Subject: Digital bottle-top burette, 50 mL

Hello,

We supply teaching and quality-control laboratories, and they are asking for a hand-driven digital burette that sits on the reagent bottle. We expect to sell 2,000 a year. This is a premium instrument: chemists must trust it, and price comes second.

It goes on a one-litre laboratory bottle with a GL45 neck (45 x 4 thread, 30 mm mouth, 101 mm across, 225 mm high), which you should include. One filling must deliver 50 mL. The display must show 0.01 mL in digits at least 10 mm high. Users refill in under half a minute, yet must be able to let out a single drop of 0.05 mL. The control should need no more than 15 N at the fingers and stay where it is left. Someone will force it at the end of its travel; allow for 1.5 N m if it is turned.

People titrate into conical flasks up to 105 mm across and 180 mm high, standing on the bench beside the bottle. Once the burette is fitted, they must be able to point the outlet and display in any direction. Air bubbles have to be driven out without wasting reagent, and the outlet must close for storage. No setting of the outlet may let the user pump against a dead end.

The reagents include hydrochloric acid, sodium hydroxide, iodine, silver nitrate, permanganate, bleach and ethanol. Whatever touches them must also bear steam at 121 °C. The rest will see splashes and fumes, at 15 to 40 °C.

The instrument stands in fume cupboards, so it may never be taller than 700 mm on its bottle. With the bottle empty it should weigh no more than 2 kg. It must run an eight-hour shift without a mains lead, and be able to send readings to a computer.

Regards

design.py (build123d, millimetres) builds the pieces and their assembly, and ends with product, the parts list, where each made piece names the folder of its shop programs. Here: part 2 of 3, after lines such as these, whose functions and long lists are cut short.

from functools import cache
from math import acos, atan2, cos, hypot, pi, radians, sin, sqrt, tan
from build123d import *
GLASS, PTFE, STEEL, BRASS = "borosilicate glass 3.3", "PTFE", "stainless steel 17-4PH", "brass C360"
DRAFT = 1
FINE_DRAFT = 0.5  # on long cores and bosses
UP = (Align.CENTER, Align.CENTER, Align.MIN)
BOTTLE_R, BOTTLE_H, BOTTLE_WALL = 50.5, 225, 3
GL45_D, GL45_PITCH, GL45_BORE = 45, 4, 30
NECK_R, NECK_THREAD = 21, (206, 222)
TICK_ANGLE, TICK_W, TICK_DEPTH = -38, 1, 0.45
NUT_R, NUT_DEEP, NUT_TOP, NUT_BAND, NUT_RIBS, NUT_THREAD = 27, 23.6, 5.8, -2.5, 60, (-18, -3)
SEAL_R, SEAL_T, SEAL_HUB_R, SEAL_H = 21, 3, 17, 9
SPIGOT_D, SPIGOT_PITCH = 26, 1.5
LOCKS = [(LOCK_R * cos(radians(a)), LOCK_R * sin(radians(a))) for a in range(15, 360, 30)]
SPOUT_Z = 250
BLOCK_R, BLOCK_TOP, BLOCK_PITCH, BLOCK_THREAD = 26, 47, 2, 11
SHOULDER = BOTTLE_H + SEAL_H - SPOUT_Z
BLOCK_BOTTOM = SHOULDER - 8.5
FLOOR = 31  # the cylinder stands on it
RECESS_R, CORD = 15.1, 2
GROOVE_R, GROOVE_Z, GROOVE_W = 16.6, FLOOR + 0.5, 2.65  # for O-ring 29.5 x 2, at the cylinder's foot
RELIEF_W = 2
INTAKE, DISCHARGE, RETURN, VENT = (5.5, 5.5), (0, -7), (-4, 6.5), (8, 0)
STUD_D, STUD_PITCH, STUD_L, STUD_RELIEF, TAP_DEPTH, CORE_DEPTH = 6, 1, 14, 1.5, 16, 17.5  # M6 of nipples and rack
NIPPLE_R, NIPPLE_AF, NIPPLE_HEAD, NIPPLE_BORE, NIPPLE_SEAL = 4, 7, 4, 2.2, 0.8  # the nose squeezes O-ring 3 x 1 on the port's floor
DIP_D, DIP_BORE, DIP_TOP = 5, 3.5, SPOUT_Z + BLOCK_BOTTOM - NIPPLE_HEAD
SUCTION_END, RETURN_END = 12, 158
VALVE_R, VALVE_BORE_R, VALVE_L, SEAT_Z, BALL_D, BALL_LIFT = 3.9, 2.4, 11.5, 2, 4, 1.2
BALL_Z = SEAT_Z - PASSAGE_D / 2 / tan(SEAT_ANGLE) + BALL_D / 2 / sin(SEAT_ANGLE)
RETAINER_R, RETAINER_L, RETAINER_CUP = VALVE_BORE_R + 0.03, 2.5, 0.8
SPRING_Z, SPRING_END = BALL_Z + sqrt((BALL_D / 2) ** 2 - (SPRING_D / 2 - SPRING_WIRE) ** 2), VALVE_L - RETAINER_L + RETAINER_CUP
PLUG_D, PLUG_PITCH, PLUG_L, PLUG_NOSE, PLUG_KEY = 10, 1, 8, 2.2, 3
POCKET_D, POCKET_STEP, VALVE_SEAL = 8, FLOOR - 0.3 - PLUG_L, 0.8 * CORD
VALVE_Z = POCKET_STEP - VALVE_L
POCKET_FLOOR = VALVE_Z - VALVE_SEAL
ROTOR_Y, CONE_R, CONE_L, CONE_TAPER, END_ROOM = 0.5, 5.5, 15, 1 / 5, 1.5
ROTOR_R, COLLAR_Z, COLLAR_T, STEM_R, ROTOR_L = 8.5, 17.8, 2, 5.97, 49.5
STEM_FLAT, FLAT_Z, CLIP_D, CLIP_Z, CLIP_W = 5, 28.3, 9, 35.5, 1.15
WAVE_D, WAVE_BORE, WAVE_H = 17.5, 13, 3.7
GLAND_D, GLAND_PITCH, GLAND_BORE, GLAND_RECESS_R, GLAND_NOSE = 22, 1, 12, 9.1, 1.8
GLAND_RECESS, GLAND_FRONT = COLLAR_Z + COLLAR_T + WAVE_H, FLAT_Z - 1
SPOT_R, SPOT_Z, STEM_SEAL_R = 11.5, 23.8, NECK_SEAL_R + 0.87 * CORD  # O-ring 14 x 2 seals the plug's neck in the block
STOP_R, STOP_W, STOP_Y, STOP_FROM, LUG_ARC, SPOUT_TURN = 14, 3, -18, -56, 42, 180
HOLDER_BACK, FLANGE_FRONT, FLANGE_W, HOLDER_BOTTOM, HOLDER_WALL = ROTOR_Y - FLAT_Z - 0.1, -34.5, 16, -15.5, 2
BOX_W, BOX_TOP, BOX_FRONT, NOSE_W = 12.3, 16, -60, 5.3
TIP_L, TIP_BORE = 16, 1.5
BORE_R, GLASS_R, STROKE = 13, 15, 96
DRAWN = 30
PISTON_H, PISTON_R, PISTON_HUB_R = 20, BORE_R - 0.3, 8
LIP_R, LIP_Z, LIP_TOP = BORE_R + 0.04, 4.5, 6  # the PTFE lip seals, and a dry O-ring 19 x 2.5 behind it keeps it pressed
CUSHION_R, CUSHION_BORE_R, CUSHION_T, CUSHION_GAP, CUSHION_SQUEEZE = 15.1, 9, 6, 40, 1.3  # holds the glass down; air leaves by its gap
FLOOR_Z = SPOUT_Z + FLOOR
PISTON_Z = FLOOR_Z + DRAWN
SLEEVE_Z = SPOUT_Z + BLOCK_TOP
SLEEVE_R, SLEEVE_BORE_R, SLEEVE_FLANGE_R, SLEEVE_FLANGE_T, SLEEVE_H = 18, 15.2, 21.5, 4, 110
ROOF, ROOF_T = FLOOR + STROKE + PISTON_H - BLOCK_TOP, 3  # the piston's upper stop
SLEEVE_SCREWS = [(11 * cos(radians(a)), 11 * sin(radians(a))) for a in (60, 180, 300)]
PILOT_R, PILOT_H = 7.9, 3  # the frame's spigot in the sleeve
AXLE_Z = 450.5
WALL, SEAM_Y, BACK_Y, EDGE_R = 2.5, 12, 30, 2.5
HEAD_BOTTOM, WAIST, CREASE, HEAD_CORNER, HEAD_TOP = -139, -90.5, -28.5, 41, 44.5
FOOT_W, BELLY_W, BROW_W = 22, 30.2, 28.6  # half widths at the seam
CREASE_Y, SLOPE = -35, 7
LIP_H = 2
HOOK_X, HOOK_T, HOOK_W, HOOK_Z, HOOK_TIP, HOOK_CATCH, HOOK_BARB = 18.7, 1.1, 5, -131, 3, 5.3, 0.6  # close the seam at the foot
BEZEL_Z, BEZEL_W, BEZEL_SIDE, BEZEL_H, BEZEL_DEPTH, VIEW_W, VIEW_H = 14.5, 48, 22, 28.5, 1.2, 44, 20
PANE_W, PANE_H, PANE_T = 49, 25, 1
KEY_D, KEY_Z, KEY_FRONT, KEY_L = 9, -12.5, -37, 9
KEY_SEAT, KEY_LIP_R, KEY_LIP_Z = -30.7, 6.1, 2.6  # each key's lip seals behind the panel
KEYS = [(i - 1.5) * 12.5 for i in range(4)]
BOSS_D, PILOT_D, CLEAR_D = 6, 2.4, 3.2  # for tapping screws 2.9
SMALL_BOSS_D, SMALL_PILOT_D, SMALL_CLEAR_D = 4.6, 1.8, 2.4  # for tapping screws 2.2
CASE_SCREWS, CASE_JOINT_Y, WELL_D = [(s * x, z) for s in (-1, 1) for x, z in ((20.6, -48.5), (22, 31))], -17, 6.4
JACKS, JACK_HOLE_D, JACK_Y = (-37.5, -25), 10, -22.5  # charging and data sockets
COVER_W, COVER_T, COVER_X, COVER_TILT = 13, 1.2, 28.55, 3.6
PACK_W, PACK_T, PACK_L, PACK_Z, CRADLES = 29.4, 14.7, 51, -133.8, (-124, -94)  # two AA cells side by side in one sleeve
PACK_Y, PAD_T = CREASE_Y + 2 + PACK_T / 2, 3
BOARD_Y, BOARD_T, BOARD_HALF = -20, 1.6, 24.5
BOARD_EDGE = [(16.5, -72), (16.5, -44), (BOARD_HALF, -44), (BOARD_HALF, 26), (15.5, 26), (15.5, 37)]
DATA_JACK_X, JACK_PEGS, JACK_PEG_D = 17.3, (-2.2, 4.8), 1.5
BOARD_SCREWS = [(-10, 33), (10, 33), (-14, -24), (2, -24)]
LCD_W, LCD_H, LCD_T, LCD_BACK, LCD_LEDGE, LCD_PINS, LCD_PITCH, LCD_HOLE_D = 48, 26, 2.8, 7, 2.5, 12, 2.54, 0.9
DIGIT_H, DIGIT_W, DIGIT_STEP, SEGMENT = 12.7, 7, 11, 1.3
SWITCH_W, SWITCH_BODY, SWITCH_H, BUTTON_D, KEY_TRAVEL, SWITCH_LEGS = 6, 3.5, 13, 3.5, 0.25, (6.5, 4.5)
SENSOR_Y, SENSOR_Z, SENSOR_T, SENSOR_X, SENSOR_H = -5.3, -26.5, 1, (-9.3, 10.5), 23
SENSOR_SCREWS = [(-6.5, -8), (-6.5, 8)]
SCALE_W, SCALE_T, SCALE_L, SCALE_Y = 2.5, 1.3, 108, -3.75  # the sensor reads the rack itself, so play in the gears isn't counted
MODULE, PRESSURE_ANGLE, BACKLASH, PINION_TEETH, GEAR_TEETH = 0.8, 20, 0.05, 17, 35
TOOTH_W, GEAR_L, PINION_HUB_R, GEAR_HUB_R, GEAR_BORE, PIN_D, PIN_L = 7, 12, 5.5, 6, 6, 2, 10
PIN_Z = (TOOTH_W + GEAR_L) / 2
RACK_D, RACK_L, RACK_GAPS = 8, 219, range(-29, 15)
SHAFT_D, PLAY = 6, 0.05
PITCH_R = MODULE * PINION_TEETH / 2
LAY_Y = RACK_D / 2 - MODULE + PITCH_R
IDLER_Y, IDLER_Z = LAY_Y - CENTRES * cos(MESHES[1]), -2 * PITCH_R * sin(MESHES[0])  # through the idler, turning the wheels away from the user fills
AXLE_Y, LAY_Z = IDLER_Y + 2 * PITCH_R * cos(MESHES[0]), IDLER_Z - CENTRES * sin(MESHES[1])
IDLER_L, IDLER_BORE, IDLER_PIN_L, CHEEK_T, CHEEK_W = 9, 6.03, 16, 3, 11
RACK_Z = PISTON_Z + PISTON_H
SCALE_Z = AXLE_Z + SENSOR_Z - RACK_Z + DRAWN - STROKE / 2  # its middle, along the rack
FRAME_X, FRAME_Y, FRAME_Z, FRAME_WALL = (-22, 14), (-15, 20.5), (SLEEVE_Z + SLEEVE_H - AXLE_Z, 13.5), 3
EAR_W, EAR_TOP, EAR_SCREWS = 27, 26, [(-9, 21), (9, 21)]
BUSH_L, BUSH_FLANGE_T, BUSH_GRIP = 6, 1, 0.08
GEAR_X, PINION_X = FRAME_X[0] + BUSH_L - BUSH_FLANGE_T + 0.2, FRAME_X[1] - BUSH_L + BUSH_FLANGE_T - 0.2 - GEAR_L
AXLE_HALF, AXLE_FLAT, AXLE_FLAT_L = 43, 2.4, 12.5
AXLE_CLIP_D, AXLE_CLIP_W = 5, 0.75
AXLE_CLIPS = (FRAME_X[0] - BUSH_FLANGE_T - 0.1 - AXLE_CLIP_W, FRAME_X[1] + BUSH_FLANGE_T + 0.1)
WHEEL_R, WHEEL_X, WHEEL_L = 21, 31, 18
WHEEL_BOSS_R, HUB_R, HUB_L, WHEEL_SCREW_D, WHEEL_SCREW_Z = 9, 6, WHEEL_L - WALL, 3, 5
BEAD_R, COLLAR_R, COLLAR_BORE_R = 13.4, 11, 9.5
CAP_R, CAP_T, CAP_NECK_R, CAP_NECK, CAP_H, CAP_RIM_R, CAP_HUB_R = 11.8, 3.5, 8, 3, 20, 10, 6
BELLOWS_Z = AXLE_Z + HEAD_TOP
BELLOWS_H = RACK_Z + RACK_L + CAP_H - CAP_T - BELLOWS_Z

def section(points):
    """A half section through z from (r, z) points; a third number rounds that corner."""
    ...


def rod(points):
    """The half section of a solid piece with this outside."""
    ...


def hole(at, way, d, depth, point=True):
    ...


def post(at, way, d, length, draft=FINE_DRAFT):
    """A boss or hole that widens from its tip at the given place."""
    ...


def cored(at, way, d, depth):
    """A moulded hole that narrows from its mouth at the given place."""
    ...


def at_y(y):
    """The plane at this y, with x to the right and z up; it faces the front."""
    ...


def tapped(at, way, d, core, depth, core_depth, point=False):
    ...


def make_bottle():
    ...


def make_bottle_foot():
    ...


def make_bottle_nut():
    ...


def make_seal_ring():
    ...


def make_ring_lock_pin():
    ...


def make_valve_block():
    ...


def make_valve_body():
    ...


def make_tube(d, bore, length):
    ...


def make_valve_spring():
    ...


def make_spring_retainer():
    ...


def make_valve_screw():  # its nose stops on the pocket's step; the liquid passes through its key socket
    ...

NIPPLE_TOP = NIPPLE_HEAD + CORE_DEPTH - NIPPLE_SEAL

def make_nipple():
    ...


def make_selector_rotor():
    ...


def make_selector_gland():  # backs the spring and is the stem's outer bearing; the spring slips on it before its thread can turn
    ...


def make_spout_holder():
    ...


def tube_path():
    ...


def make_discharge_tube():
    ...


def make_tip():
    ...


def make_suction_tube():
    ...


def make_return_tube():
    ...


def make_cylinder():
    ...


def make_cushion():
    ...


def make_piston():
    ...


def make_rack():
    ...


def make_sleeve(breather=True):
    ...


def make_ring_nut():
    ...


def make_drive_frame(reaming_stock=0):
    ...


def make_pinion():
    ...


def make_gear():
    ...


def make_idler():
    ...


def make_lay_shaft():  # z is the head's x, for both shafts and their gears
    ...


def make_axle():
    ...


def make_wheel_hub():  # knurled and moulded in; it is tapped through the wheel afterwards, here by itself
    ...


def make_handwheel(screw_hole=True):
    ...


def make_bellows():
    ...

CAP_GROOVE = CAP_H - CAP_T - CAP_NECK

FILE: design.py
def make_rack_cap():
    with BuildPart() as cap:
        revolve(rod([(CAP_HUB_R, 0), (CAP_HUB_R, CAP_GROOVE - 4), (CAP_RIM_R, CAP_GROOVE - 1), (CAP_RIM_R, CAP_GROOVE), (CAP_NECK_R, CAP_GROOVE), (CAP_NECK_R, CAP_H - CAP_T),
                     (CAP_R, CAP_H - CAP_T), (CAP_R, CAP_H, 1.5), (CAP_R - 2, CAP_H)]), Axis.Z)
        add(tapped((0, 0, 0), (0, 0, 1), STUD_D, STUD_D - STUD_PITCH, TAP_DEPTH, CORE_DEPTH), mode=Mode.SUBTRACT)
    return cap.part


def head_outline(inset, y=SEAM_Y, way=-1):
    """The housing's outline at the seam, facing the front (way -1) or the back."""
    foot, brow, bottom, corner = FOOT_W - inset, BROW_W - inset, HEAD_BOTTOM + inset, HEAD_CORNER - 0.9 * inset
    with BuildSketch() as outline:
        with BuildLine():
            Polyline((-foot, WAIST), (-foot, bottom), (foot, bottom), (foot, WAIST))
            for s in (-1, 1):
                ThreePointArc((s * foot, WAIST), (s * (BELLY_W - inset), 0), (s * brow, corner))
            ThreePointArc((brow, corner), (0, HEAD_TOP - inset), (-brow, corner))
        make_face()
        fillet([v for v in outline.vertices() if abs(v.Y - WAIST) > 1], 4 - inset)
        fillet([v for v in outline.vertices() if abs(v.Y - WAIST) < 1], 30 + inset)
    return Plane((0, y, 0), (-way, 0, 0), (0, way, 0)) * outline.face()


def face_y(z):
    """The y of the sloping panel."""
    return CREASE_Y + (z - CREASE) * tan(radians(SLOPE))


PANEL = Plane((0, face_y(BEZEL_Z), BEZEL_Z), x_dir=(1, 0, 0), z_dir=(0, -cos(radians(SLOPE)), sin(radians(SLOPE))))


@cache
def front_body(inset=0):
    low, high = HEAD_BOTTOM - 1, HEAD_TOP + 1
    with BuildPart() as body:
        extrude(head_outline(inset), SEAM_Y - CREASE_Y + 1, taper=DRAFT)
        with BuildSketch(Plane.YZ) as side:
            Polygon((CREASE_Y + inset, low), (SEAM_Y + 1, low), (SEAM_Y + 1, high), (face_y(high) + inset / cos(radians(SLOPE)), high), (CREASE_Y + inset, CREASE), align=None)
            fillet(side.vertices().sort_by_distance((CREASE_Y, CREASE, 0))[0], 12 - inset)
        extrude(amount=2 * BELLY_W, both=True, mode=Mode.INTERSECT)
        if not inset:
            panel = [f for f in body.faces() if f.normal_at().Y < -0.9]
            fillet([e for f in panel for e in f.edges() if abs(e.center().X) > 1 or abs(e.center().Z - CREASE) > 5], EDGE_R)
    return body.part


@cache
def rear_body(inset=0):
    with BuildPart() as body:
        extrude(head_outline(inset, way=1), BACK_Y - SEAM_Y - inset, taper=DRAFT)
        if not inset:
            fillet(body.faces().sort_by(Axis.Y)[-1].edges(), EDGE_R)
    return body.part


def notches(gap=0.0, start=None):
    """The open slots in which sleeve and bellows lie; with start, the tongues that close them from that share of the radius back."""
    cuts = []
    for radius, z in ((SLEEVE_R + 0.1, HEAD_BOTTOM - 1), (COLLAR_R, HEAD_TOP - 5)):
        with BuildPart() as notch:
            with BuildSketch(Plane.XY.offset(z)):
                y = radius * start if start else 0
                half = [(radius - gap + k * tan(radians(DRAFT)), k) for k in (y, SEAM_Y)]
                Polygon(*half, *[(-x, k) for x, k in reversed(half)], align=None)
            extrude(amount=6, dir=(0, 0, 1))
        cuts.append(notch.part)
    return cuts


def passages():
    """The round openings for sleeve and bellows."""
    return [hole((0, 0, HEAD_BOTTOM - 1), (0, 0, 1), 2 * SLEEVE_R + 0.2, 6, False), hole((0, 0, HEAD_TOP + 1), (0, 0, -1), 2 * COLLAR_R, 6, False)]


def axle_slot():
    with BuildPart() as slot:
        with BuildSketch(Plane.YZ):
            with BuildLine():
                foot = RadiusArc((AXLE_Y - 0.5, -3.5), (AXLE_Y - 0.5, 3.5), 3.55)
                Polyline(foot @ 1, (SEAM_Y, 3.8), (SEAM_Y, -3.8), foot @ 0)
            make_face()
        extrude(amount=BELLY_W + 1, both=True)
    return slot.part


def hook_grooves():
    """Open at the bottom, where a blade frees the hooks."""
    with BuildPart() as grooves:
        with BuildSketch(Plane.XY.offset(HOOK_Z + HOOK_W / 2 + 0.5)):
            with Locations(*[(s * HOOK_X, HOOK_CATCH + 0.05) for s in (-1, 1)]):
                Rectangle(HOOK_T + 2 * HOOK_BARB + 0.2, HOOK_CATCH - HOOK_TIP + 0.4, align=(Align.CENTER, Align.MAX))
        extrude(amount=HEAD_BOTTOM - HOOK_Z - HOOK_W, taper=-FINE_DRAFT)
    return grooves.part


def make_front_shell(jacks=True):
    front = (0, -1, 0)
    with BuildPart() as room:
        add(front_body(WALL))
        add([post((x, CASE_JOINT_Y, z), front, BOSS_D - 0.4, 20) for x, z in CASE_SCREWS], mode=Mode.SUBTRACT)
        add([post((x, BOARD_Y, z), front, SMALL_BOSS_D, 15) for x, z in BOARD_SCREWS], mode=Mode.SUBTRACT)
        with BuildSketch(at_y(CASE_JOINT_Y - 2)):
            with Locations(*[(x * 1.25, z) for x, z in CASE_SCREWS]):
                Rectangle(7, 1.2)
        extrude(amount=20, taper=-FINE_DRAFT, mode=Mode.SUBTRACT)
        with BuildSketch(at_y(PACK_Y + 3)):  # the battery's bay
            with Locations(*[(0, z) for z in CRADLES]):
                Rectangle(2 * FOOT_W, 1.4)
            with Locations((0, PACK_Z + PACK_L + 0.7)):
                Rectangle(PACK_W / 3, 1.4)
        extrude(amount=PACK_Y + 4 - CREASE_Y, taper=-FINE_DRAFT, mode=Mode.SUBTRACT)
        with BuildSketch(Plane.XY.offset(PACK_Z - 0.2)), Locations((0, PACK_Y - PACK_T / 2)):
            RectangleRounded(PACK_W + 0.2, 1.3 * PACK_T, PACK_T / 2, align=(Align.CENTER, Align.MIN))
        extrude(amount=PACK_L + 0.2)
        for more, way, mode in ((2.4, 1, Mode.SUBTRACT), (0.6, -1, Mode.ADD)):  # a flat seat for the keys' lips
            with BuildSketch(at_y(KEY_SEAT)), Locations((0, KEY_Z)):
                SlotCenterToCenter(2 * KEYS[-1], 2 * KEY_LIP_R + more)
            extrude(amount=way * WALL, mode=mode)
    with BuildPart() as shell:
        add(front_body())
        add(room.part, mode=Mode.SUBTRACT)
        extrude(head_outline(WALL / 2), LIP_H + 0.2, dir=front, mode=Mode.SUBTRACT)
        for cut in (*passages(), *notches(), axle_slot(), hook_grooves()):
            add(cut, mode=Mode.SUBTRACT)
        with BuildSketch(PANEL.offset(0.01)):
            with BuildLine():
                brow = ThreePointArc((-BEZEL_W / 2, BEZEL_SIDE / 2), (0, BEZEL_H / 2), (BEZEL_W / 2, BEZEL_SIDE / 2))
                chin = ThreePointArc((BEZEL_W / 2, -BEZEL_SIDE / 2), (0, -BEZEL_H / 2), (-BEZEL_W / 2, -BEZEL_SIDE / 2))
                Line(brow @ 1, chin @ 0)
                Line(chin @ 1, brow @ 0)
            make_face()
        with BuildSketch(PANEL.offset(-BEZEL_DEPTH)) as view:
            Rectangle(VIEW_W, VIEW_H)
        loft(mode=Mode.SUBTRACT)
        extrude(view.sketch, WALL, dir=(0, 1, 0), mode=Mode.SUBTRACT)
        holes = [hole((x, KEY_FRONT, KEY_Z), (0, 1, 0), KEY_D + 0.5, KEY_L, False) for x in KEYS]
        holes += [cored((x, CASE_JOINT_Y, z), front, PILOT_D, CASE_JOINT_Y - max(face_y(z), CREASE_Y + 1) - 2.2) for x, z in CASE_SCREWS]
        holes += [cored((x, BOARD_Y, z), front, SMALL_PILOT_D, BOARD_Y - face_y(z) - 1.8) for x, z in BOARD_SCREWS]
        holes += [hole((BELLY_W, JACK_Y, z), (-1, 0, 0), JACK_HOLE_D, 6, False) for z in JACKS if jacks]
        add(holes, mode=Mode.SUBTRACT)
    return shell.part


def wells():
    return [post((x, SEAM_Y + WALL, z), (0, 1, 0), WELL_D, BACK_Y - SEAM_Y, DRAFT) for x, z in CASE_SCREWS]


def make_rear_shell():
    back = (0, 1, 0)
    with BuildPart() as room:
        add(rear_body(WALL))
        add([post((x, SEAM_Y, z), back, WELL_D + 3.4, BACK_Y - SEAM_Y, DRAFT) for x, z in CASE_SCREWS], mode=Mode.SUBTRACT)
        add([post((x, FRAME_Y[1], z), back, BOSS_D, 10, DRAFT) for x, z in EAR_SCREWS], mode=Mode.SUBTRACT)
    with BuildPart() as rim:
        add(front_body())
        add(notches(0.15, 0.4), mode=Mode.INTERSECT)
        extrude(head_outline(WALL / 2 + 0.15), LIP_H, dir=(0, -1, 0))
        extrude(head_outline(WALL - 0.3, 0, 1), SEAM_Y + 1, taper=DRAFT, mode=Mode.SUBTRACT)
        add(axle_slot(), mode=Mode.SUBTRACT)
        with Locations((0, SEAM_Y, HOOK_Z)):
            Box(4 * FOOT_W, 4 * LIP_H, HOOK_W + 2, mode=Mode.SUBTRACT)
    with BuildPart() as shell:
        add(rear_body())
        add(room.part, mode=Mode.SUBTRACT)
        add(rim.part)
        add([post((x, CASE_JOINT_Y, z), back, BOSS_D - 0.2, SEAM_Y - CASE_JOINT_Y) for x, z in CASE_SCREWS])
        for s in (-1, 1):
            with BuildSketch(at_y(HOOK_TIP)), Locations((s * HOOK_X, HOOK_Z)):
                Rectangle(HOOK_T, HOOK_W)
            extrude(amount=HOOK_TIP - BACK_Y + 1, taper=-FINE_DRAFT)
            with BuildSketch(Plane.XY.offset(HOOK_Z)):  # the barb, and the web to the wall
                for points in ([(0, HOOK_TIP), (HOOK_T / 2, HOOK_TIP), (HOOK_T / 2 + HOOK_BARB, HOOK_CATCH - 0.4), (HOOK_T / 2 + HOOK_BARB, HOOK_CATCH), (0, HOOK_CATCH)],
                               [(0, SEAM_Y), (HOOK_T, SEAM_Y), (HOOK_T, BACK_Y - 2), (0, BACK_Y - 2)]):
                    Polygon(*[(s * (HOOK_X + x), y) for x, y in points][::s], align=None)
            extrude(amount=HOOK_W / 2, both=True)
        add(wells() + passages(), mode=Mode.SUBTRACT)
        add([post((x, SEAM_Y + WALL, z), (0, -1, 0), CLEAR_D - 0.1, SEAM_Y + WALL - CASE_JOINT_Y) for x, z in CASE_SCREWS], mode=Mode.SUBTRACT)
        add([cored((x, FRAME_Y[1], z), back, PILOT_D, 7.7) for x, z in EAR_SCREWS], mode=Mode.SUBTRACT)
    return shell.part


def make_window():
    with BuildPart() as pane:
        with BuildSketch():
            RectangleRounded(PANE_W, PANE_H, 1)
        extrude(amount=PANE_T)
    return pane.part


def make_key():
    r = KEY_D / 2
    with BuildPart() as key:  # it is pushed on the switch's button
        revolve(rod([(r, 0), (r + 0.1, KEY_LIP_Z - 1.5), (KEY_LIP_R, KEY_LIP_Z), (KEY_LIP_R - 0.35, KEY_LIP_Z + 0.4), (r, KEY_LIP_Z - 0.75), (r - 0.14, KEY_L, 0.6), (1, KEY_L)]), Axis.Z)
        add(hole((0, 0, 0), (0, 0, 1), BUTTON_D - 0.08, KEY_L + KEY_FRONT - BOARD_Y + SWITCH_H, False), mode=Mode.SUBTRACT)
    return key.part


def make_socket_cover():  # one plug stays in while the other is peeled out
    pitch = JACKS[1] - JACKS[0]
    with BuildPart() as cover:
        with BuildSketch():
            SlotCenterToCenter(pitch, COVER_W)
        extrude(amount=-COVER_T)
        with GridLocations(pitch, 0, 2, 1):
            Cone(JACK_HOLE_D / 2 + 0.2, JACK_HOLE_D / 2 + 0.1, WALL, align=UP)
            Cylinder(JACK_HOLE_D / 2 - 1.2, WALL, align=UP, mode=Mode.SUBTRACT)
    return cover.part


LCD_PIN_X = [(i - (LCD_PINS - 1) / 2) * LCD_PITCH for i in range(LCD_PINS)]
LCD_PLANE = Plane(PANEL.location * Pos(0, -LCD_LEDGE / 2, -LCD_BACK))
LCD_PIN_Z = LCD_PLANE.from_local_coords((0, -LCD_H / 2 - 0.8, 0)).Z
SWITCH_HOLES = [(x + i * SWITCH_LEGS[0] / 2, KEY_Z + j * SWITCH_LEGS[1] / 2) for x in KEYS for i in (-1, 1) for j in (-1, 1)]


def make_main_board():
    with BuildPart() as board:
        with BuildSketch() as outline:
            Polygon(*BOARD_EDGE, *[(-x, z) for x, z in reversed(BOARD_EDGE)], align=None)
            fillet(outline.vertices(), 1)
            for places, d in ((BOARD_SCREWS, SMALL_CLEAR_D), (SWITCH_HOLES, 1.1), ([(DATA_JACK_X + x, JACKS[1]) for x in JACK_PEGS], JACK_PEG_D), ([(x, LCD_PIN_Z) for x in LCD_PIN_X], LCD_HOLE_D)):
                with Locations(*places):
                    Circle(d / 2, mode=Mode.SUBTRACT)
        extrude(amount=BOARD_T)
    return board.part


def make_sensor_board():  # the chip lies at the origin, and y runs along the rack
    with BuildPart() as board:
        with BuildSketch():
            with Locations((sum(SENSOR_X) / 2, 0)):
                RectangleRounded(SENSOR_X[1] - SENSOR_X[0], SENSOR_H, 1)
            with Locations(*SENSOR_SCREWS):
                Circle(SMALL_CLEAR_D / 2, mode=Mode.SUBTRACT)
        extrude(amount=SENSOR_T)
    return board.part


# Bought parts
def make_lcd():
    edge, lean = -LCD_H / 2, LCD_BACK * tan(radians(SLOPE))
    with BuildPart() as lcd:
        Box(LCD_W, LCD_H, LCD_T / 2, align=UP)
        with Locations((0, LCD_LEDGE / 2)):
            Box(LCD_W, LCD_H - LCD_LEDGE, LCD_T, align=UP)
        with BuildSketch(*[Plane.YZ.offset(x) for x in LCD_PIN_X]):
            Polygon((edge + 1.5, LCD_T / 2), (edge + 1.5, LCD_T / 2 + 0.3), (edge - 0.95, LCD_T / 2 + 0.3), (edge - 0.95, 0), (edge - 0.95 + lean, -LCD_BACK), (edge - 0.65 + lean, -LCD_BACK),
                    (edge - 0.65, 0), (edge, 0), (edge, LCD_T / 2), align=None)
        extrude(amount=0.3, both=True)
    return lcd.part


def make_lcd_digits():
    x, y = (DIGIT_W - SEGMENT) / 2, (DIGIT_H - SEGMENT) / 2
    bars = dict(a=(0, y), b=(x, y / 2), c=(x, -y / 2), d=(0, -y), e=(-x, -y / 2), f=(-x, y / 2), g=(0, 0))
    with BuildPart() as digits:
        with BuildSketch(Plane.XY.offset(LCD_T)):
            for i, lit in enumerate(("abged", "bc", "bc", "abgcd")):
                for u, v in [bars[name] for name in lit]:
                    with Locations(((i - 1.5) * DIGIT_STEP + u, LCD_LEDGE / 2 + v)):
                        SlotOverall(y - 0.7, SEGMENT, rotation=90 * bool(u))
            with Locations((0, LCD_LEDGE / 2 - y)):
                Circle(0.8)
        extrude(amount=0.05)
    return digits.part


def make_switch_body():
    with BuildPart() as body:
        Box(SWITCH_W, SWITCH_W, SWITCH_BODY, align=UP)
        with GridLocations(*SWITCH_LEGS, 2, 2):
            with Locations((0, 0, -3.5)):
                Box(0.6, 0.7, 4.8, align=UP)
        with Locations((0, 0, SWITCH_BODY)):
            Hole(BUTTON_D / 2 + 0.05, 0.8 + KEY_TRAVEL)
    return body.part


def make_switch_button():
    with BuildPart() as button:
        with Locations((0, 0, SWITCH_BODY - 0.8)):
            Cylinder(BUTTON_D / 2, SWITCH_H - SWITCH_BODY + 0.8, align=UP)
    return button.part


def make_bush(bore, length, flange):
    outside = (bore + 2 + BUSH_GRIP) / 2  # oversize as sold, for an H7 seat
    with BuildPart() as bush:
        revolve(section([(bore / 2, BUSH_FLANGE_T), (flange / 2, BUSH_FLANGE_T), (flange / 2, 0), (outside, 0), (outside, BUSH_FLANGE_T - length), (bore / 2, BUSH_FLANGE_T - length)]), Axis.Z)
    return bush.part


def make_o_ring(bore, cord=CORD):
    with BuildPart() as ring:
        Torus((bore + cord) / 2, cord / 2)
    return ring.part


def make_wave_spring():
    return make_tube(WAVE_D, WAVE_BORE, WAVE_H)


def make_dowel(d, length):
    with BuildPart() as pin:
        Cylinder(d / 2, length, align=UP)
        chamfer(pin.edges().filter_by(GeomType.CIRCLE), 0.1 * d)
    return pin.part


def make_tapping_screw(d, length):
    head = 0.83 * d
    with BuildPart() as screw:
        revolve(rod([(0.1 * d, -length), (d / 2, 0.8 * d - length), (d / 2, 0), (0.95 * d, 0), (0.95 * d, 0.58 * head), (0.62 * d, head)]), Axis.Z)
        with Locations((0, 0, head / 2)):
            for turn in (0, 90):
                Box(d, d / 5, head, rotation=(0, 0, turn), align=UP, mode=Mode.SUBTRACT)
    return screw.part


def make_set_screw(d, length, key):
    with BuildPart() as screw:
        revolve(rod([(0.38 * d, -length), (d / 2, 0.12 * d - length), (d / 2, 0)]), Axis.Z)
        with BuildSketch():
            RegularPolygon(key / 2, 6, major_radius=False)
        extrude(amount=-0.39 * length, mode=Mode.SUBTRACT)
    return screw.part


def make_e_clip(groove, outside, thickness):
    with BuildPart() as clip:
        with BuildSketch():
            Circle(outside / 2)
            Circle(groove / 2, mode=Mode.SUBTRACT)
            Polygon((0, -0.42 * groove), (outside, -0.5 * groove), (outside, 0.5 * groove), (0, 0.42 * groove), align=None, mode=Mode.SUBTRACT)
        extrude(amount=thickness)
    return clip.part


def make_spring_pin():
    with BuildPart() as pin:
        with Locations((0, 0, -PIN_L / 2)):
            Cylinder(PIN_D / 2, PIN_L)
        chamfer(pin.edges().filter_by(GeomType.CIRCLE), 0.45, 0.2)
        Hole(PIN_D / 2 - 0.4)
        with Locations((0, -PIN_D / 2, -PIN_L / 2)):
            Box(0.24, PIN_D, PIN_L, mode=Mode.SUBTRACT)
    return pin.part


def make_battery():
    with BuildPart() as pack:
        with BuildSketch():
            SlotOverall(PACK_W, PACK_T)
        extrude(amount=PACK_L)
    return pack.part


def make_strip(width, thickness, length):
    with BuildPart() as strip:
        Box(width, thickness, length)
    return strip.part


def make_ball():
    with BuildPart() as ball:
        Sphere(BALL_D / 2)
    return ball.part


def place(x, y, z, way=(0, 0, 1), across=None):
    """A piece's origin goes to x, y, z, its z axis along way and its x axis along across."""
    return Plane((x, y, z), across or ((0, -1, 0) if way[0] else (1, 0, 0)), way).location


FRONT, BACK, LEFT, RIGHT, DOWN, ABOVE = (0, -1, 0), (0, 1, 0), (-1, 0, 0), (1, 0, 0), (0, 0, -1), (0, 0, 1)
HEAD, BLOCK = Pos(0, 0, AXLE_Z), Pos(0, 0, SPOUT_Z)
TIP_AT, TIP_WAY = tube_path() @ 1 + Vector(0, 0, SPOUT_Z), tube_path() % 1
SHAFTS = [(AXLE_Y, 0), (LAY_Y, LAY_Z)]


def thread(male, d, pitch, start, end, at=(0, 0)):
    return {"male": male, "d": d, "pitch": pitch, "from": [*at, start], "to": [*at, end]}


THREADS = {
    "bottle": [thread(True, GL45_D, GL45_PITCH, *NECK_THREAD)],
    "bottle_nut": [thread(False, GL45_D, GL45_PITCH, *NUT_THREAD)],
    "seal_ring": [thread(False, SPIGOT_D, SPIGOT_PITCH, 0, SEAL_H)],
    "valve_block": [thread(True, SPIGOT_D, SPIGOT_PITCH, BLOCK_BOTTOM, SHOULDER - RELIEF_W), thread(True, 2 * BLOCK_R, BLOCK_PITCH, BLOCK_TOP - BLOCK_THREAD, BLOCK_TOP),
                    *[thread(False, PLUG_D, PLUG_PITCH, POCKET_STEP + 1.5, FLOOR, at) for at in (INTAKE, DISCHARGE)],
                    *[thread(False, STUD_D, STUD_PITCH, BLOCK_BOTTOM, BLOCK_BOTTOM + TAP_DEPTH, at) for at in (INTAKE, RETURN)],
                    {"male": False, "d": GLAND_D, "pitch": GLAND_PITCH, "from": [0, ROTOR_Y - SPOT_Z, 0], "to": [0, ROTOR_Y - COLLAR_Z - 1.5, 0]}],
    "valve_screw": [thread(True, PLUG_D, PLUG_PITCH, PLUG_NOSE - 0.6, PLUG_L)],
    "nipple": [thread(True, STUD_D, STUD_PITCH, NIPPLE_HEAD + STUD_RELIEF, NIPPLE_HEAD + STUD_L)],
    "selector_gland": [thread(True, GLAND_D, GLAND_PITCH, COLLAR_Z + GLAND_NOSE, GLAND_FRONT)],
    "ring_nut": [thread(False, 2 * BLOCK_R, BLOCK_PITCH, 2 - BLOCK_THREAD, -0.5)],
    "piston": [thread(False, STUD_D, STUD_PITCH, PISTON_H - TAP_DEPTH, PISTON_H)],
    "rack": [thread(True, STUD_D, STUD_PITCH, -STUD_L, -STUD_RELIEF), thread(True, STUD_D, STUD_PITCH, RACK_L + STUD_RELIEF, RACK_L + STUD_L)],
    "rack_cap": [thread(False, STUD_D, STUD_PITCH, 0, TAP_DEPTH)],
}

if __name__ == "__main__":
    valves = [BLOCK * place(*INTAKE, VALVE_Z), BLOCK * place(*DISCHARGE, POCKET_STEP, DOWN)]
    selector = BLOCK * place(0, ROTOR_Y, 0, FRONT)
    gears = [HEAD * place(GEAR_X, AXLE_Y, 0, RIGHT), HEAD * place(PINION_X, LAY_Y, LAY_Z, RIGHT), HEAD * place(GEAR_X, LAY_Y, LAY_Z, RIGHT)]
    wheels = [HEAD * place(s * WHEEL_X, AXLE_Y, 0, (s, 0, 0)) for s in (-1, 1)]
    switches = [HEAD * place(x, BOARD_Y, KEY_Z, FRONT) for x in KEYS]
    display = HEAD * LCD_PLANE.location
    valve_body, ball, spring, valve_screw = make_valve_body(), make_ball(), make_valve_spring(), make_valve_screw()
    pinion, pin, wheel, hub, set_screw = make_pinion(), make_spring_pin(), make_handwheel(), make_wheel_hub(), make_set_screw(WHEEL_SCREW_D, 4, 1.5)
    retainer, valve_seal, lock_pin = make_spring_retainer(), make_o_ring(4), make_ring_lock_pin()
    nipple, axle_clip = make_nipple(), make_e_clip(AXLE_CLIP_D, 11, 0.7)
    shaft_bush, rack_bush = make_bush(SHAFT_D, BUSH_L, 12), make_bush(RACK_D, 5.5, 15)
    key, switch, button = make_key(), make_switch_body(), make_switch_button()
    case_screw, frame_screw, board_screw = [make_tapping_screw(*size) for size in ((2.9, 38), (2.9, 9.5), (2.2, 6.5))]
    assembly = Compound(children=[
        Rot(Z=TICK_ANGLE) * make_bottle(),  # Bottle-1
        make_bottle_foot(),  # Bottle foot-1
        Pos(0, 0, BOTTLE_H + SEAL_T) * make_bottle_nut(),  # Bottle nut-1
        Pos(0, 0, BOTTLE_H) * make_seal_ring(),  # Seal ring-1
        BLOCK * make_valve_block(),  # Valve block-1
        *[Pos(*at, BOTTLE_H + 0.5) * lock_pin for at in LOCKS[::6]],  # Ring lock pin
        *[at * valve_body for at in valves],  # Valve body
        *[at * Pos(0, 0, BALL_Z) * ball for at in valves],  # Valve ball
        *[at * Pos(0, 0, SPRING_Z) * spring for at in valves],  # Valve spring
        *[at * Pos(0, 0, VALVE_L - RETAINER_L) * retainer for at in valves],  # Spring retainer
        *[BLOCK * Pos(*at, POCKET_FLOOR + VALVE_SEAL / 2) * valve_seal for at in (INTAKE, DISCHARGE)],  # Valve O-ring
        *[BLOCK * Pos(*at, POCKET_STEP) * valve_screw for at in (INTAKE, DISCHARGE)],  # Valve screw
        *[Pos(*at, DIP_TOP) * nipple for at in (INTAKE, RETURN)],  # Nipple
        Pos(*INTAKE, DIP_TOP + NIPPLE_TOP + NIPPLE_SEAL / 2) * make_o_ring(3, 1),  # Nipple O-ring-1
        Pos(*INTAKE, SUCTION_END) * make_suction_tube(),  # Suction tube-1
        Pos(*RETURN, RETURN_END) * make_return_tube(),  # Return tube-1
        selector * make_selector_rotor(),  # Selector rotor-1
        selector * Pos(0, 0, CONE_L + 1.2) * make_o_ring(14),  # Selector O-ring-1
        selector * Pos(0, 0, COLLAR_Z + COLLAR_T) * make_wave_spring(),  # Selector spring-1
        selector * make_selector_gland(),  # Selector gland-1
        BLOCK * make_spout_holder(),  # Spout holder-1
        selector * Pos(0, 0, CLIP_Z + CLIP_W - 1.1) * Rot(Z=90) * make_e_clip(CLIP_D, 18.5, 1.1),  # Spout clip-1
        BLOCK * make_discharge_tube(),  # Discharge tube-1
        place(*TIP_AT, tuple(TIP_WAY), RIGHT) * make_tip(),  # Tip-1
        BLOCK * Pos(0, 0, GROOVE_Z + GROOVE_W / 2) * make_o_ring(29.5),  # Cylinder O-ring-1
        Pos(0, 0, FLOOR_Z) * make_cylinder(),  # Cylinder-1
        Pos(0, 0, PISTON_Z) * make_piston(),  # Piston-1
        Pos(0, 0, PISTON_Z + LIP_Z - 0.3) * make_o_ring(19, 2.5),  # Piston O-ring-1
        Pos(0, 0, SLEEVE_Z + ROOF - CUSHION_T) * make_cushion(),  # Cushion-1
        Pos(0, 0, RACK_Z) * make_rack(),  # Rack-1
        Pos(0, SCALE_Y + SCALE_T / 2, RACK_Z + SCALE_Z) * make_strip(SCALE_W, SCALE_T, SCALE_L),  # Scale tape-1
        Pos(0, 0, SLEEVE_Z) * make_sleeve(),  # Sleeve-1
        Pos(0, 0, SLEEVE_Z) * make_ring_nut(),  # Ring nut-1
        HEAD * make_drive_frame(),  # Drive frame-1
        *[HEAD * Pos(x, y, FRAME_Z[0] + FRAME_WALL - 0.15 + (FRAME_Y[1] - y) * tan(radians(FINE_DRAFT))) * frame_screw for x, y in SLEEVE_SCREWS],  # Sleeve screw
        *[HEAD * place(x, y, z, way) * shaft_bush for y, z in SHAFTS for x, way in zip(FRAME_X, (LEFT, RIGHT))],  # Shaft bush
        *[HEAD * place(0, 0, z, way) * rack_bush for z, way in ((FRAME_Z[0] - PILOT_H, DOWN), (FRAME_Z[1], ABOVE))],  # Rack bush
        HEAD * place(0, AXLE_Y, 0, RIGHT) * make_axle(),  # Axle-1
        *[HEAD * place(x + (AXLE_CLIP_W - 0.7) / 2, AXLE_Y, 0, RIGHT) * axle_clip for x in AXLE_CLIPS],  # Axle clip
        HEAD * place(0, LAY_Y, LAY_Z, RIGHT) * make_lay_shaft(),  # Lay shaft-1
        *[at * pinion for at in gears[:2]],  # Pinion
        gears[2] * make_gear(),  # Gear-1
        *[at * place(PIN_L / 2, 0, PIN_Z, RIGHT) * pin for at in gears],  # Spring pin
        HEAD * place(GEAR_X, IDLER_Y, IDLER_Z, RIGHT) * make_idler(),  # Idler-1
        HEAD * place(FRAME_X[0] + 1.2, IDLER_Y, IDLER_Z, RIGHT) * make_dowel(SHAFT_D, IDLER_PIN_L),  # Idler pin-1
        HEAD * place(0, SENSOR_Y - SENSOR_T, SENSOR_Z, BACK) * make_sensor_board(),  # Sensor board-1
        *[HEAD * place(x, SENSOR_Y, SENSOR_Z + z, BACK) * board_screw for x, z in SENSOR_SCREWS],  # Board screw
        Pos(0, 0, BELLOWS_Z) * make_bellows(),  # Bellows-1
        Pos(0, 0, RACK_Z + RACK_L) * make_rack_cap(),  # Rack cap-1
        HEAD * make_rear_shell(),  # Rear shell-1
        *[HEAD * place(x, FRAME_Y[1] - WALL, z, FRONT) * frame_screw for x, z in EAR_SCREWS],  # Frame screw
        HEAD * make_front_shell(),  # Front shell-1
        HEAD * PANEL.offset(-WALL - PANE_T).location * make_window(),  # Window-1
        HEAD * place(0, BOARD_Y + BOARD_T, 0, FRONT) * make_main_board(),  # Main board-1
        *[HEAD * place(x, BOARD_Y + BOARD_T, z, BACK) * board_screw for x, z in BOARD_SCREWS],  # Board screw
        display * make_lcd(),  # LCD glass-1
        display * make_lcd_digits(),  # LCD digits-1
        *[at * switch for at in switches],  # Switch body
        *[at * button for at in switches],  # Switch button
        *[HEAD * place(x, KEY_FRONT + KEY_L, KEY_Z, FRONT) * key for x in KEYS],  # Key
        HEAD * Pos(0, PACK_Y, PACK_Z) * make_battery(),  # Battery-1
        HEAD * Pos(0, PACK_Y, PACK_Z - 0.55) * make_strip(20, 10, PAD_T),  # Battery pad-1
        HEAD * Pos(COVER_X, JACK_Y, sum(JACKS) / 2) * Rot(Y=COVER_TILT - 90) * make_socket_cover(),  # Socket cover-1
        *[HEAD * place(x, SEAM_Y + WALL, z, BACK) * case_screw for x, z in CASE_SCREWS],  # Case screw
        *[at * wheel for at in wheels],  # Handwheel
        *[at * hub for at in wheels],  # Wheel hub
        *[at * place(-AXLE_FLAT - 4, 0, WHEEL_SCREW_Z, LEFT) * set_screw for at in wheels],  # Set screw
    ])

    def copies(name, count):
        return [f"{name}-{i + 1}" for i in range(count)]

    def made(name, material, finish, **more):
        return {name: {"folder": name.lower().replace(" ", "_"), "material": material, "finish": finish, **more}}

    def step(put, way, travel):
        return {"put": [put] if isinstance(put, str) else put, "from": way, "travel": travel}

    def joint(name, kind, on, moves, at, axis, **more):
        return {"name": name, "type": kind, "on": on, "moves": moves, "at": at, "axis": axis, **more}

    def flow(inlet, outlet, opened, shut):
        return {"of": "water", "bar": 0.5, "in": inlet, "out": outlet, "open": opened, "shut": shut}

    def act(name, moved, grip, at, hold, by, curve):
        return {"act": name, "joint": moved, "from": curve[0][0], "to": curve[-1][0], "grip": grip, "at": at, "hold": hold, "by": by, "curve": curve, "source": "worked"}

    WHITE, MILKY, SHELL, BLUE, BLACK = "white plastic", "#dfe3e6 plastic", "#e9e8e0 plastic", "#141440 plastic", "black plastic"
    LCD, SWITCH = "segment LCD glass 4 digits, 12 pins at 2.54, 48 x 26", "tactile switch 6 x 6 x 13, through-hole, 3.5 N"
    TURN_OF_LAY = PINION_TEETH / GEAR_TEETH
    RISE = radians(PITCH_R)  # of the rack, in mm a degree of the lay shaft
    FILL, EMPTY = (STROKE - DRAWN) / RISE / -TURN_OF_LAY, DRAWN / RISE / TURN_OF_LAY  # degrees of the wheels
    BALLS = [[*INTAKE, SPOUT_Z + VALVE_Z + BALL_Z], [*DISCHARGE, SPOUT_Z + POCKET_STEP - BALL_Z]]
    CHAMBER = [0, 0, FLOOR_Z + 5]
    NOZZLE = list(TIP_AT + TIP_WAY * (TIP_L - 1))
    SPOUT_GRIP, WHEEL_GRIP = [BOX_W, (FLANGE_FRONT + BOX_FRONT) / 2, SPOUT_Z], [-WHEEL_X - WHEEL_L / 2, AXLE_Y - WHEEL_R, AXLE_Z]
    SELECTOR_SEALS, PUMP_SEALS = [["Selector O-ring-1", "Selector rotor-1"], ["Selector rotor-1", "Valve block-1"], "Selector spring-1"], [["Piston-1", "Cylinder-1"]]
    UNSCREW = 360 * (NECK_THREAD[1] - BOTTLE_H - SEAL_T - NUT_THREAD[0]) / GL45_PITCH
    product = {
        "name": "Digital bottle-top burette, 50 mL",
        "yearly": 2000,
        "pieces": {
            **made("Bottle", GLASS, "clear", threads=THREADS["bottle"]),
            **made("Bottle foot", "rubber EPDM", "black rubber"),
            **made("Bottle nut", "PP", BLUE, threads=THREADS["bottle_nut"]),
            **made("Seal ring", PTFE, WHITE, threads=THREADS["seal_ring"]),
            **made("Valve block", PTFE, WHITE, threads=THREADS["valve_block"]),
            **made("Valve body", GLASS, "clear"),
            **made("Ring lock pin", "ETFE", MILKY),
            **made("Valve spring", "platinum-iridium", "platinum"),
            **made("Spring retainer", PTFE, WHITE),
            **made("Valve screw", "ETFE", MILKY, threads=THREADS["valve_screw"]),
            **made("Nipple", "ETFE", MILKY, threads=THREADS["nipple"]),

            **made("Suction tube", PTFE, MILKY, flexible=True),
            **made("Return tube", PTFE, MILKY, flexible=True),
            **made("Selector rotor", "PCTFE", MILKY),
            **made("Selector gland", PTFE, WHITE, threads=THREADS["selector_gland"]),
            **made("Spout holder", "PP", SHELL),
            **made("Discharge tube", "FEP", "clear", flexible=True),
            **made("Tip", "FEP", "clear"),
            **made("Cylinder", GLASS, "clear"),
            **made("Piston", PTFE, WHITE, threads=THREADS["piston"]),
            **made("Cushion", "silicone", "white rubber"),
            **made("Rack", STEEL, "stainless steel", threads=THREADS["rack"]),
            **made("Sleeve", "PP", WHITE),
            **made("Ring nut", "PP", BLUE, threads=THREADS["ring_nut"]),
            **made("Drive frame", "PBT-GF30", BLACK),
            **made("Axle", STEEL, "stainless steel"),
            **made("Lay shaft", STEEL, "stainless steel"),
            **made("Pinion", STEEL, "stainless steel"),
            **made("Gear", BRASS, "brass"),
            **made("Idler", BRASS, "brass"),
            **made("Bellows", "rubber EPDM", "black rubber"),
            **made("Rack cap", "acetal (POM)", BLACK, threads=THREADS["rack_cap"]),
            **made("Front shell", "ASA", SHELL),
            **made("Rear shell", "ASA", SHELL),
            **made("Window", "PC", "clear"),
            **made("Key", "silicone", "#3a3a38 plastic"),
            **made("Socket cover", "silicone", SHELL),
            **made("Handwheel", "ASA", BLACK),
            **made("Wheel hub", BRASS, "brass"),
            **made("Main board", "FR4", "green"),
            **made("Sensor board", "FR4", "green"),
            "Valve ball": {"bought": "ceramic ball 4, alumina", "material": "ceramic Al2O3", "finish": "white ceramic", "grams": 0.13},
            **{f"{name} O-ring": {"bought": f"ORING {size}", "material": "rubber FFKM"} for name, size in (("Valve", "4x2"), ("Nipple", "3x1"), ("Selector", "14x2"), ("Cylinder", "29.5x2"))},
            "Piston O-ring": {"bought": "ORING 19x2.5", "material": "rubber FKM"},
            "Selector spring": {"bought": "wave spring washer 13 x 17.5, crest to crest, 55 N at 3.7 high, free 7.6", "material": "stainless steel 17-7PH", "finish": "stainless steel", "grams": 1},
            "Idler pin": {"bought": "ISO2338 6x16", "material": "stainless steel"},
            "Spout clip": {"bought": "DIN6799 9", "material": "stainless steel"},
            "Axle clip": {"bought": "DIN6799 5", "material": "stainless steel"},
            "Shaft bush": {"bought": "flanged plain bush 6 x 8 x 6, flange 12, plastic", "material": "filled pa6 with solid lubricant", "finish": "dark grey plastic", "grams": 0.28},
            "Rack bush": {"bought": "flanged plain bush 8 x 10 x 5.5, flange 15, plastic", "material": "filled pa6 with solid lubricant", "finish": "dark grey plastic", "grams": 0.4},
            "Spring pin": {"bought": "slotted spring pin ISO 8752 2 x 10, heavy duty, 2.82 kN", "material": "spring steel", "finish": "blackened steel", "grams": 0.15},
            "Scale tape": {"bought": "self-adhesive magnetic scale tape, 1 mm poles, 2.5 x 1.3 x 108", "material": "bonded ferrite", "finish": "dark grey plastic", "grams": 1.3},
            "LCD glass": {"bought": LCD, "material": "glass", "finish": "#dfeccd plastic", "grams": 8},
            "LCD digits": {"bought": LCD, "material": "polariser film", "finish": "black", "grams": 0.01},
            "Switch body": {"bought": SWITCH, "material": "pa6", "finish": BLACK, "grams": 0.25},
            "Switch button": {"bought": SWITCH, "material": "pom", "finish": "grey plastic", "grams": 0.13},
            "Battery": {"bought": "NiMH pack of two cells side by side, 2.4 V 2100 mAh, 29.4 x 14.7 x 51, with leads and PTC fuse", "material": "steel in a PVC sleeve", "finish": "green plastic", "grams": 56},
            "Battery pad": {"bought": "self-adhesive foam pad 20 x 10 x 3", "material": "foam", "finish": "black rubber", "grams": 0.1},
            **{name: {"bought": size, "material": "stainless steel"} for name, size in (
                ("Case screw", "TAPPING 2.9x38"), ("Sleeve screw", "TAPPING 2.9x9.5"), ("Frame screw", "TAPPING 2.9x9.5"), ("Board screw", "TAPPING 2.2x6.5"), ("Set screw", "ISO4026 M3x4"))},
        },
        "bodies": {
            "bottle": ["Bottle-1", "Bottle foot-1"],
            "nut": ["Bottle nut-1"],
            "burette": [f"{name}-1" for name in ("Seal ring", "Valve block", "Nipple O-ring", "Suction tube", "Return tube", "Selector O-ring", "Selector spring", "Selector gland", "Cylinder O-ring", "Cylinder",
                                                 "Cushion", "Sleeve", "Ring nut", "Drive frame", "Idler pin", "Sensor board", "Bellows", "Rear shell", "Front shell", "Window", "Main board", "LCD glass", "LCD digits",
                                                 "Battery", "Battery pad", "Socket cover")]
                       + [copy for name, count in (("Ring lock pin", 2), ("Valve body", 2), ("Valve spring", 2), ("Spring retainer", 2), ("Valve O-ring", 2), ("Valve screw", 2), ("Sleeve screw", 3), ("Shaft bush", 4),
                                                   ("Rack bush", 2), ("Board screw", 6), ("Frame screw", 2), ("Nipple", 2), ("Switch body", 4), ("Case screw", 4)) for copy in copies(name, count)],
            "spout": ["Selector rotor-1", "Spout holder-1", "Spout clip-1", "Discharge tube-1", "Tip-1"],
            "wheels": ["Axle-1", "Pinion-1", "Spring pin-1", *copies("Axle clip", 2), *copies("Handwheel", 2), *copies("Wheel hub", 2), *copies("Set screw", 2)],
            "idler": ["Idler-1"],
            "lay shaft": ["Lay shaft-1", "Pinion-2", "Gear-1", "Spring pin-2", "Spring pin-3"],
            "piston": ["Piston-1", "Piston O-ring-1", "Rack-1", "Scale tape-1", "Rack cap-1"],
            "intake ball": ["Valve ball-1"],
            "discharge ball": ["Valve ball-2"],
            **{f"key {i}": [f"Key-{i}", f"Switch button-{i}"] for i in range(1, 5)},
        },
        "joins": [
            ["Bottle foot-1", "Bottle-1", "press"],
            ["Suction tube-1", "Nipple-1", "press"], ["Return tube-1", "Nipple-2", "press"], ["Discharge tube-1", "Selector rotor-1", "press"], ["Tip-1", "Discharge tube-1", "press"],
            *[[part, "Drive frame-1", "press"] for part in ("Idler pin-1", *copies("Shaft bush", 4), *copies("Rack bush", 2))],
            *[[pin, "Seal ring-1", "press"] for pin in copies("Ring lock pin", 2)],
            *[[f"Spring retainer-{i}", f"Valve body-{i}", "press"] for i in (1, 2)],
            *[[f"Key-{i}", f"Switch button-{i}", "press"] for i in range(1, 5)],
            ["Socket cover-1", "Front shell-1", "press"], ["Front shell-1", "Rear shell-1", "snap"],
            *[[pin, part, "press"] for pin, *parts in zip(copies("Spring pin", 3), ("Axle-1", "Lay shaft-1", "Lay shaft-1"), ("Pinion-1", "Pinion-2", "Gear-1")) for part in parts],
            ["Scale tape-1", "Rack-1", "glue"], ["Window-1", "Front shell-1", "glue"], ["Battery pad-1", "Front shell-1", "glue"],
            ["LCD digits-1", "LCD glass-1", "glue"],  # the digits are dark segments inside the glass
            *[[part, "Main board-1", "solder"] for part in ("LCD glass-1", *copies("Switch body", 4))],
            *[[f"Handwheel-{i}", f"Wheel hub-{i}", "overmould"] for i in (1, 2)],
        ],
        "joints": [
            joint("unscrew", "screw", "bottle", "nut", [0, 0, BOTTLE_H], ABOVE, pitch=GL45_PITCH, range=[0, UNSCREW], comes_out=True),
            joint("swivel", "hinge", "nut", "burette", [0, 0, BOTTLE_H], ABOVE, holds_by=["Bottle nut-1", "Seal ring-1"]),
            joint("spout", "hinge", "burette", "spout", [0, ROTOR_Y, SPOUT_Z], BACK, range=[0, SPOUT_TURN], holds_by=["Selector O-ring-1", "Selector rotor-1"]),
            joint("wheels", "hinge", "burette", "wheels", [0, AXLE_Y, AXLE_Z], RIGHT, range=[FILL, EMPTY]),
            joint("idler", "hinge", "burette", "idler", [0, IDLER_Y, AXLE_Z + IDLER_Z], RIGHT),
            joint("lay shaft", "hinge", "burette", "lay shaft", [0, LAY_Y, AXLE_Z + LAY_Z], RIGHT),
            joint("piston", "slide", "burette", "piston", [0, 0, PISTON_Z], ABOVE, range=[-DRAWN, STROKE - DRAWN], holds_by=PUMP_SEALS[0]),
            # The balls float free, and the flow lifts them about so far against their springs; no stop ends the lift
            joint("intake", "slide", "burette", "intake ball", BALLS[0], ABOVE, range=[0, BALL_LIFT], holds_by="load"),
            joint("discharge", "slide", "burette", "discharge ball", BALLS[1], DOWN, range=[0, BALL_LIFT], holds_by="load"),
            *[joint(f"key {i + 1}", "slide", "burette", f"key {i + 1}", [x, KEY_FRONT, AXLE_Z + KEY_Z], BACK, range=[0, KEY_TRAVEL]) for i, x in enumerate(KEYS)],
        ],
        "stops": [
            {"joint": "piston", "at": -DRAWN, "between": ["Piston-1", "Valve block-1"]}, {"joint": "piston", "at": STROKE - DRAWN, "between": ["Piston-1", "Sleeve-1"]},
            *[{"joint": "spout", "at": at, "between": ["Spout holder-1", "Valve block-1"]} for at in (0, SPOUT_TURN)],
            *[{"joint": name, "at": 0, "between": [f"Valve ball-{i}", f"Valve body-{i}"]} for i, name in ((1, "intake"), (2, "discharge"))],
        ],
        "couples": [
            {"follows": "idler", "drive": "wheels", "ratio": -1, "between": ["Idler-1", "Pinion-1"]},
            {"follows": "lay shaft", "drive": "idler", "ratio": -TURN_OF_LAY, "between": ["Gear-1", "Idler-1"]},
            {"follows": "piston", "drive": "lay shaft", "ratio": -RISE, "between": ["Rack-1", "Pinion-2"]},
        ],
        "springs": [
            {"copy": "Valve spring-1", "from": ["burette", [*INTAKE, SPOUT_Z + VALVE_Z + SPRING_END]], "to": ["intake ball", [*INTAKE, SPOUT_Z + VALVE_Z + SPRING_Z]]},
            {"copy": "Valve spring-2", "from": ["burette", [*DISCHARGE, SPOUT_Z + POCKET_STEP - SPRING_END]], "to": ["discharge ball", [*DISCHARGE, SPOUT_Z + POCKET_STEP - SPRING_Z]]},
            {"copy": "Bellows-1", "from": ["burette", [0, 0, BELLOWS_Z]], "to": ["piston", [0, 0, BELLOWS_Z + BELLOWS_H]]},  # a cover that follows the rack, with next to no force
        ],
        "order": [
            {"put": ["Bottle-1"]},
            step("Bottle foot-1", DOWN, 30),
            {"group": "burette", "steps": [
                {"put": ["Valve block-1"]},
                *[{"group": f"valve {i}", "steps": [{"put": [f"Valve body-{i}"]}, *[step(f"{name}-{i}", way, 15) for name in ("Valve ball", "Valve spring", "Spring retainer")]]} for i, way in ((1, ABOVE), (2, DOWN))],
                step(copies("Valve O-ring", 2), ABOVE, 45), step("@valve 1", ABOVE, 45), step("@valve 2", ABOVE, 45), step(copies("Valve screw", 2), ABOVE, 30),
                {"group": "plug", "steps": [{"put": ["Selector rotor-1"]}, step("Selector O-ring-1", BACK, 20)]}, step("@plug", FRONT, 30), step("Selector spring-1", FRONT, 45), step("Selector gland-1", FRONT, 45),
                step("Nipple O-ring-1", DOWN, 20), step(copies("Nipple", 2), DOWN, 20), step("Bottle nut-1", DOWN, 25), step("Seal ring-1", DOWN, 35), step(copies("Ring lock pin", 2), DOWN, 40),
                step("Cylinder O-ring-1", ABOVE, 20), step("Cylinder-1", ABOVE, 25),
                {"group": "piston", "steps": [{"put": ["Piston-1"]}, step("Piston O-ring-1", ABOVE, 20), step("Rack-1", ABOVE, 18), step("Scale tape-1", FRONT, 5)]}, step("@piston", ABOVE, 85),
                step("Cushion-1", ABOVE, 180), step("Sleeve-1", ABOVE, 275), step("Ring nut-1", ABOVE, 285),
                {"group": "frame", "steps": [{"put": ["Drive frame-1"]}, step("Sensor board-1", BACK, 30), step(["Board screw-1", "Board screw-2"], BACK, 35),
                                             step(["Shaft bush-1", "Shaft bush-3"], LEFT, 10), step(["Shaft bush-2", "Shaft bush-4"], RIGHT, 15), step("Rack bush-1", DOWN, 10), step("Rack bush-2", ABOVE, 20)]},
                step("@frame", ABOVE, 170), step(copies("Sleeve screw", 3), ABOVE, 170),
                step("Idler-1", BACK, 35), step("Idler pin-1", LEFT, 20), step("Pinion-2", BACK, 25), {"put": ["Gear-1"], "path": [[0, 1.4, -1.6], [0, 30, 0]]}, step("Lay shaft-1", LEFT, 45),
                {"put": ["Pinion-1"], "path": [[0, 1.9, 1.2], [0, 25, 0]]}, step("Axle-1", LEFT, 70), step(copies("Spring pin", 3), BACK, 25), step(copies("Axle clip", 2), BACK, 20),
                step("Bellows-1", ABOVE, 80), step("Rack cap-1", ABOVE, 25),
                step("Rear shell-1", BACK, 40), step(copies("Frame screw", 2), FRONT, 45),
                {"group": "panel", "steps": [
                    {"put": ["Front shell-1"]}, step("Window-1", BACK, 50), step("Battery pad-1", BACK, 50),
                    {"group": "board", "steps": [{"put": ["Main board-1"]}, step(copies("Switch body", 4) + copies("Switch button", 4), FRONT, 10), step(["LCD glass-1", "LCD digits-1"], FRONT, 10),
                                                 step(copies("Key", 4), FRONT, 10)]},
                    step("@board", BACK, 55), step(copies("Board screw", 6)[2:], BACK, 45), step("Battery-1", BACK, 50)]},
                step("@panel", FRONT, 45), step(copies("Case screw", 4), BACK, 55), step("Socket cover-1", RIGHT, 10),
                *[{"group": f"wheel {i}", "steps": [{"put": [f"Wheel hub-{i}"]}, step(f"Handwheel-{i}", way, 20)]} for i, way in ((1, LEFT), (2, RIGHT))],  # moulded over, not slid on
                step("@wheel 1", LEFT, 20), step("@wheel 2", RIGHT, 20), step(copies("Set screw", 2), BACK, 25),
                {"group": "spout", "steps": [{"put": ["Spout holder-1"]}, {"put": ["Discharge tube-1"], "in_place": "threaded"}, step("Tip-1", tuple(TIP_WAY), 10)]},
                step("@spout", FRONT, 45), step("Spout clip-1", DOWN, 30),
                step(["Suction tube-1", "Return tube-1"], DOWN, 40)]},
            step("@burette", ABOVE, 220),
        ],
        "show": [{"move": {"wheels": FILL}, "seconds": 1.5}, {"move": {"spout": 90}, "seconds": 0.6}, {"move": {"wheels": FILL + 360}, "seconds": 0.7}, {"move": {"spout": 0}, "seconds": 0.6},
                 {"move": {"key 4": KEY_TRAVEL}, "seconds": 0.2}, {"move": {"key 4": 0}, "seconds": 0.2}, {"move": {"wheels": EMPTY}, "seconds": 2.4}],
        "fills": [{"in": "Bottle-1", "of": "water", "litres": 0.68}],
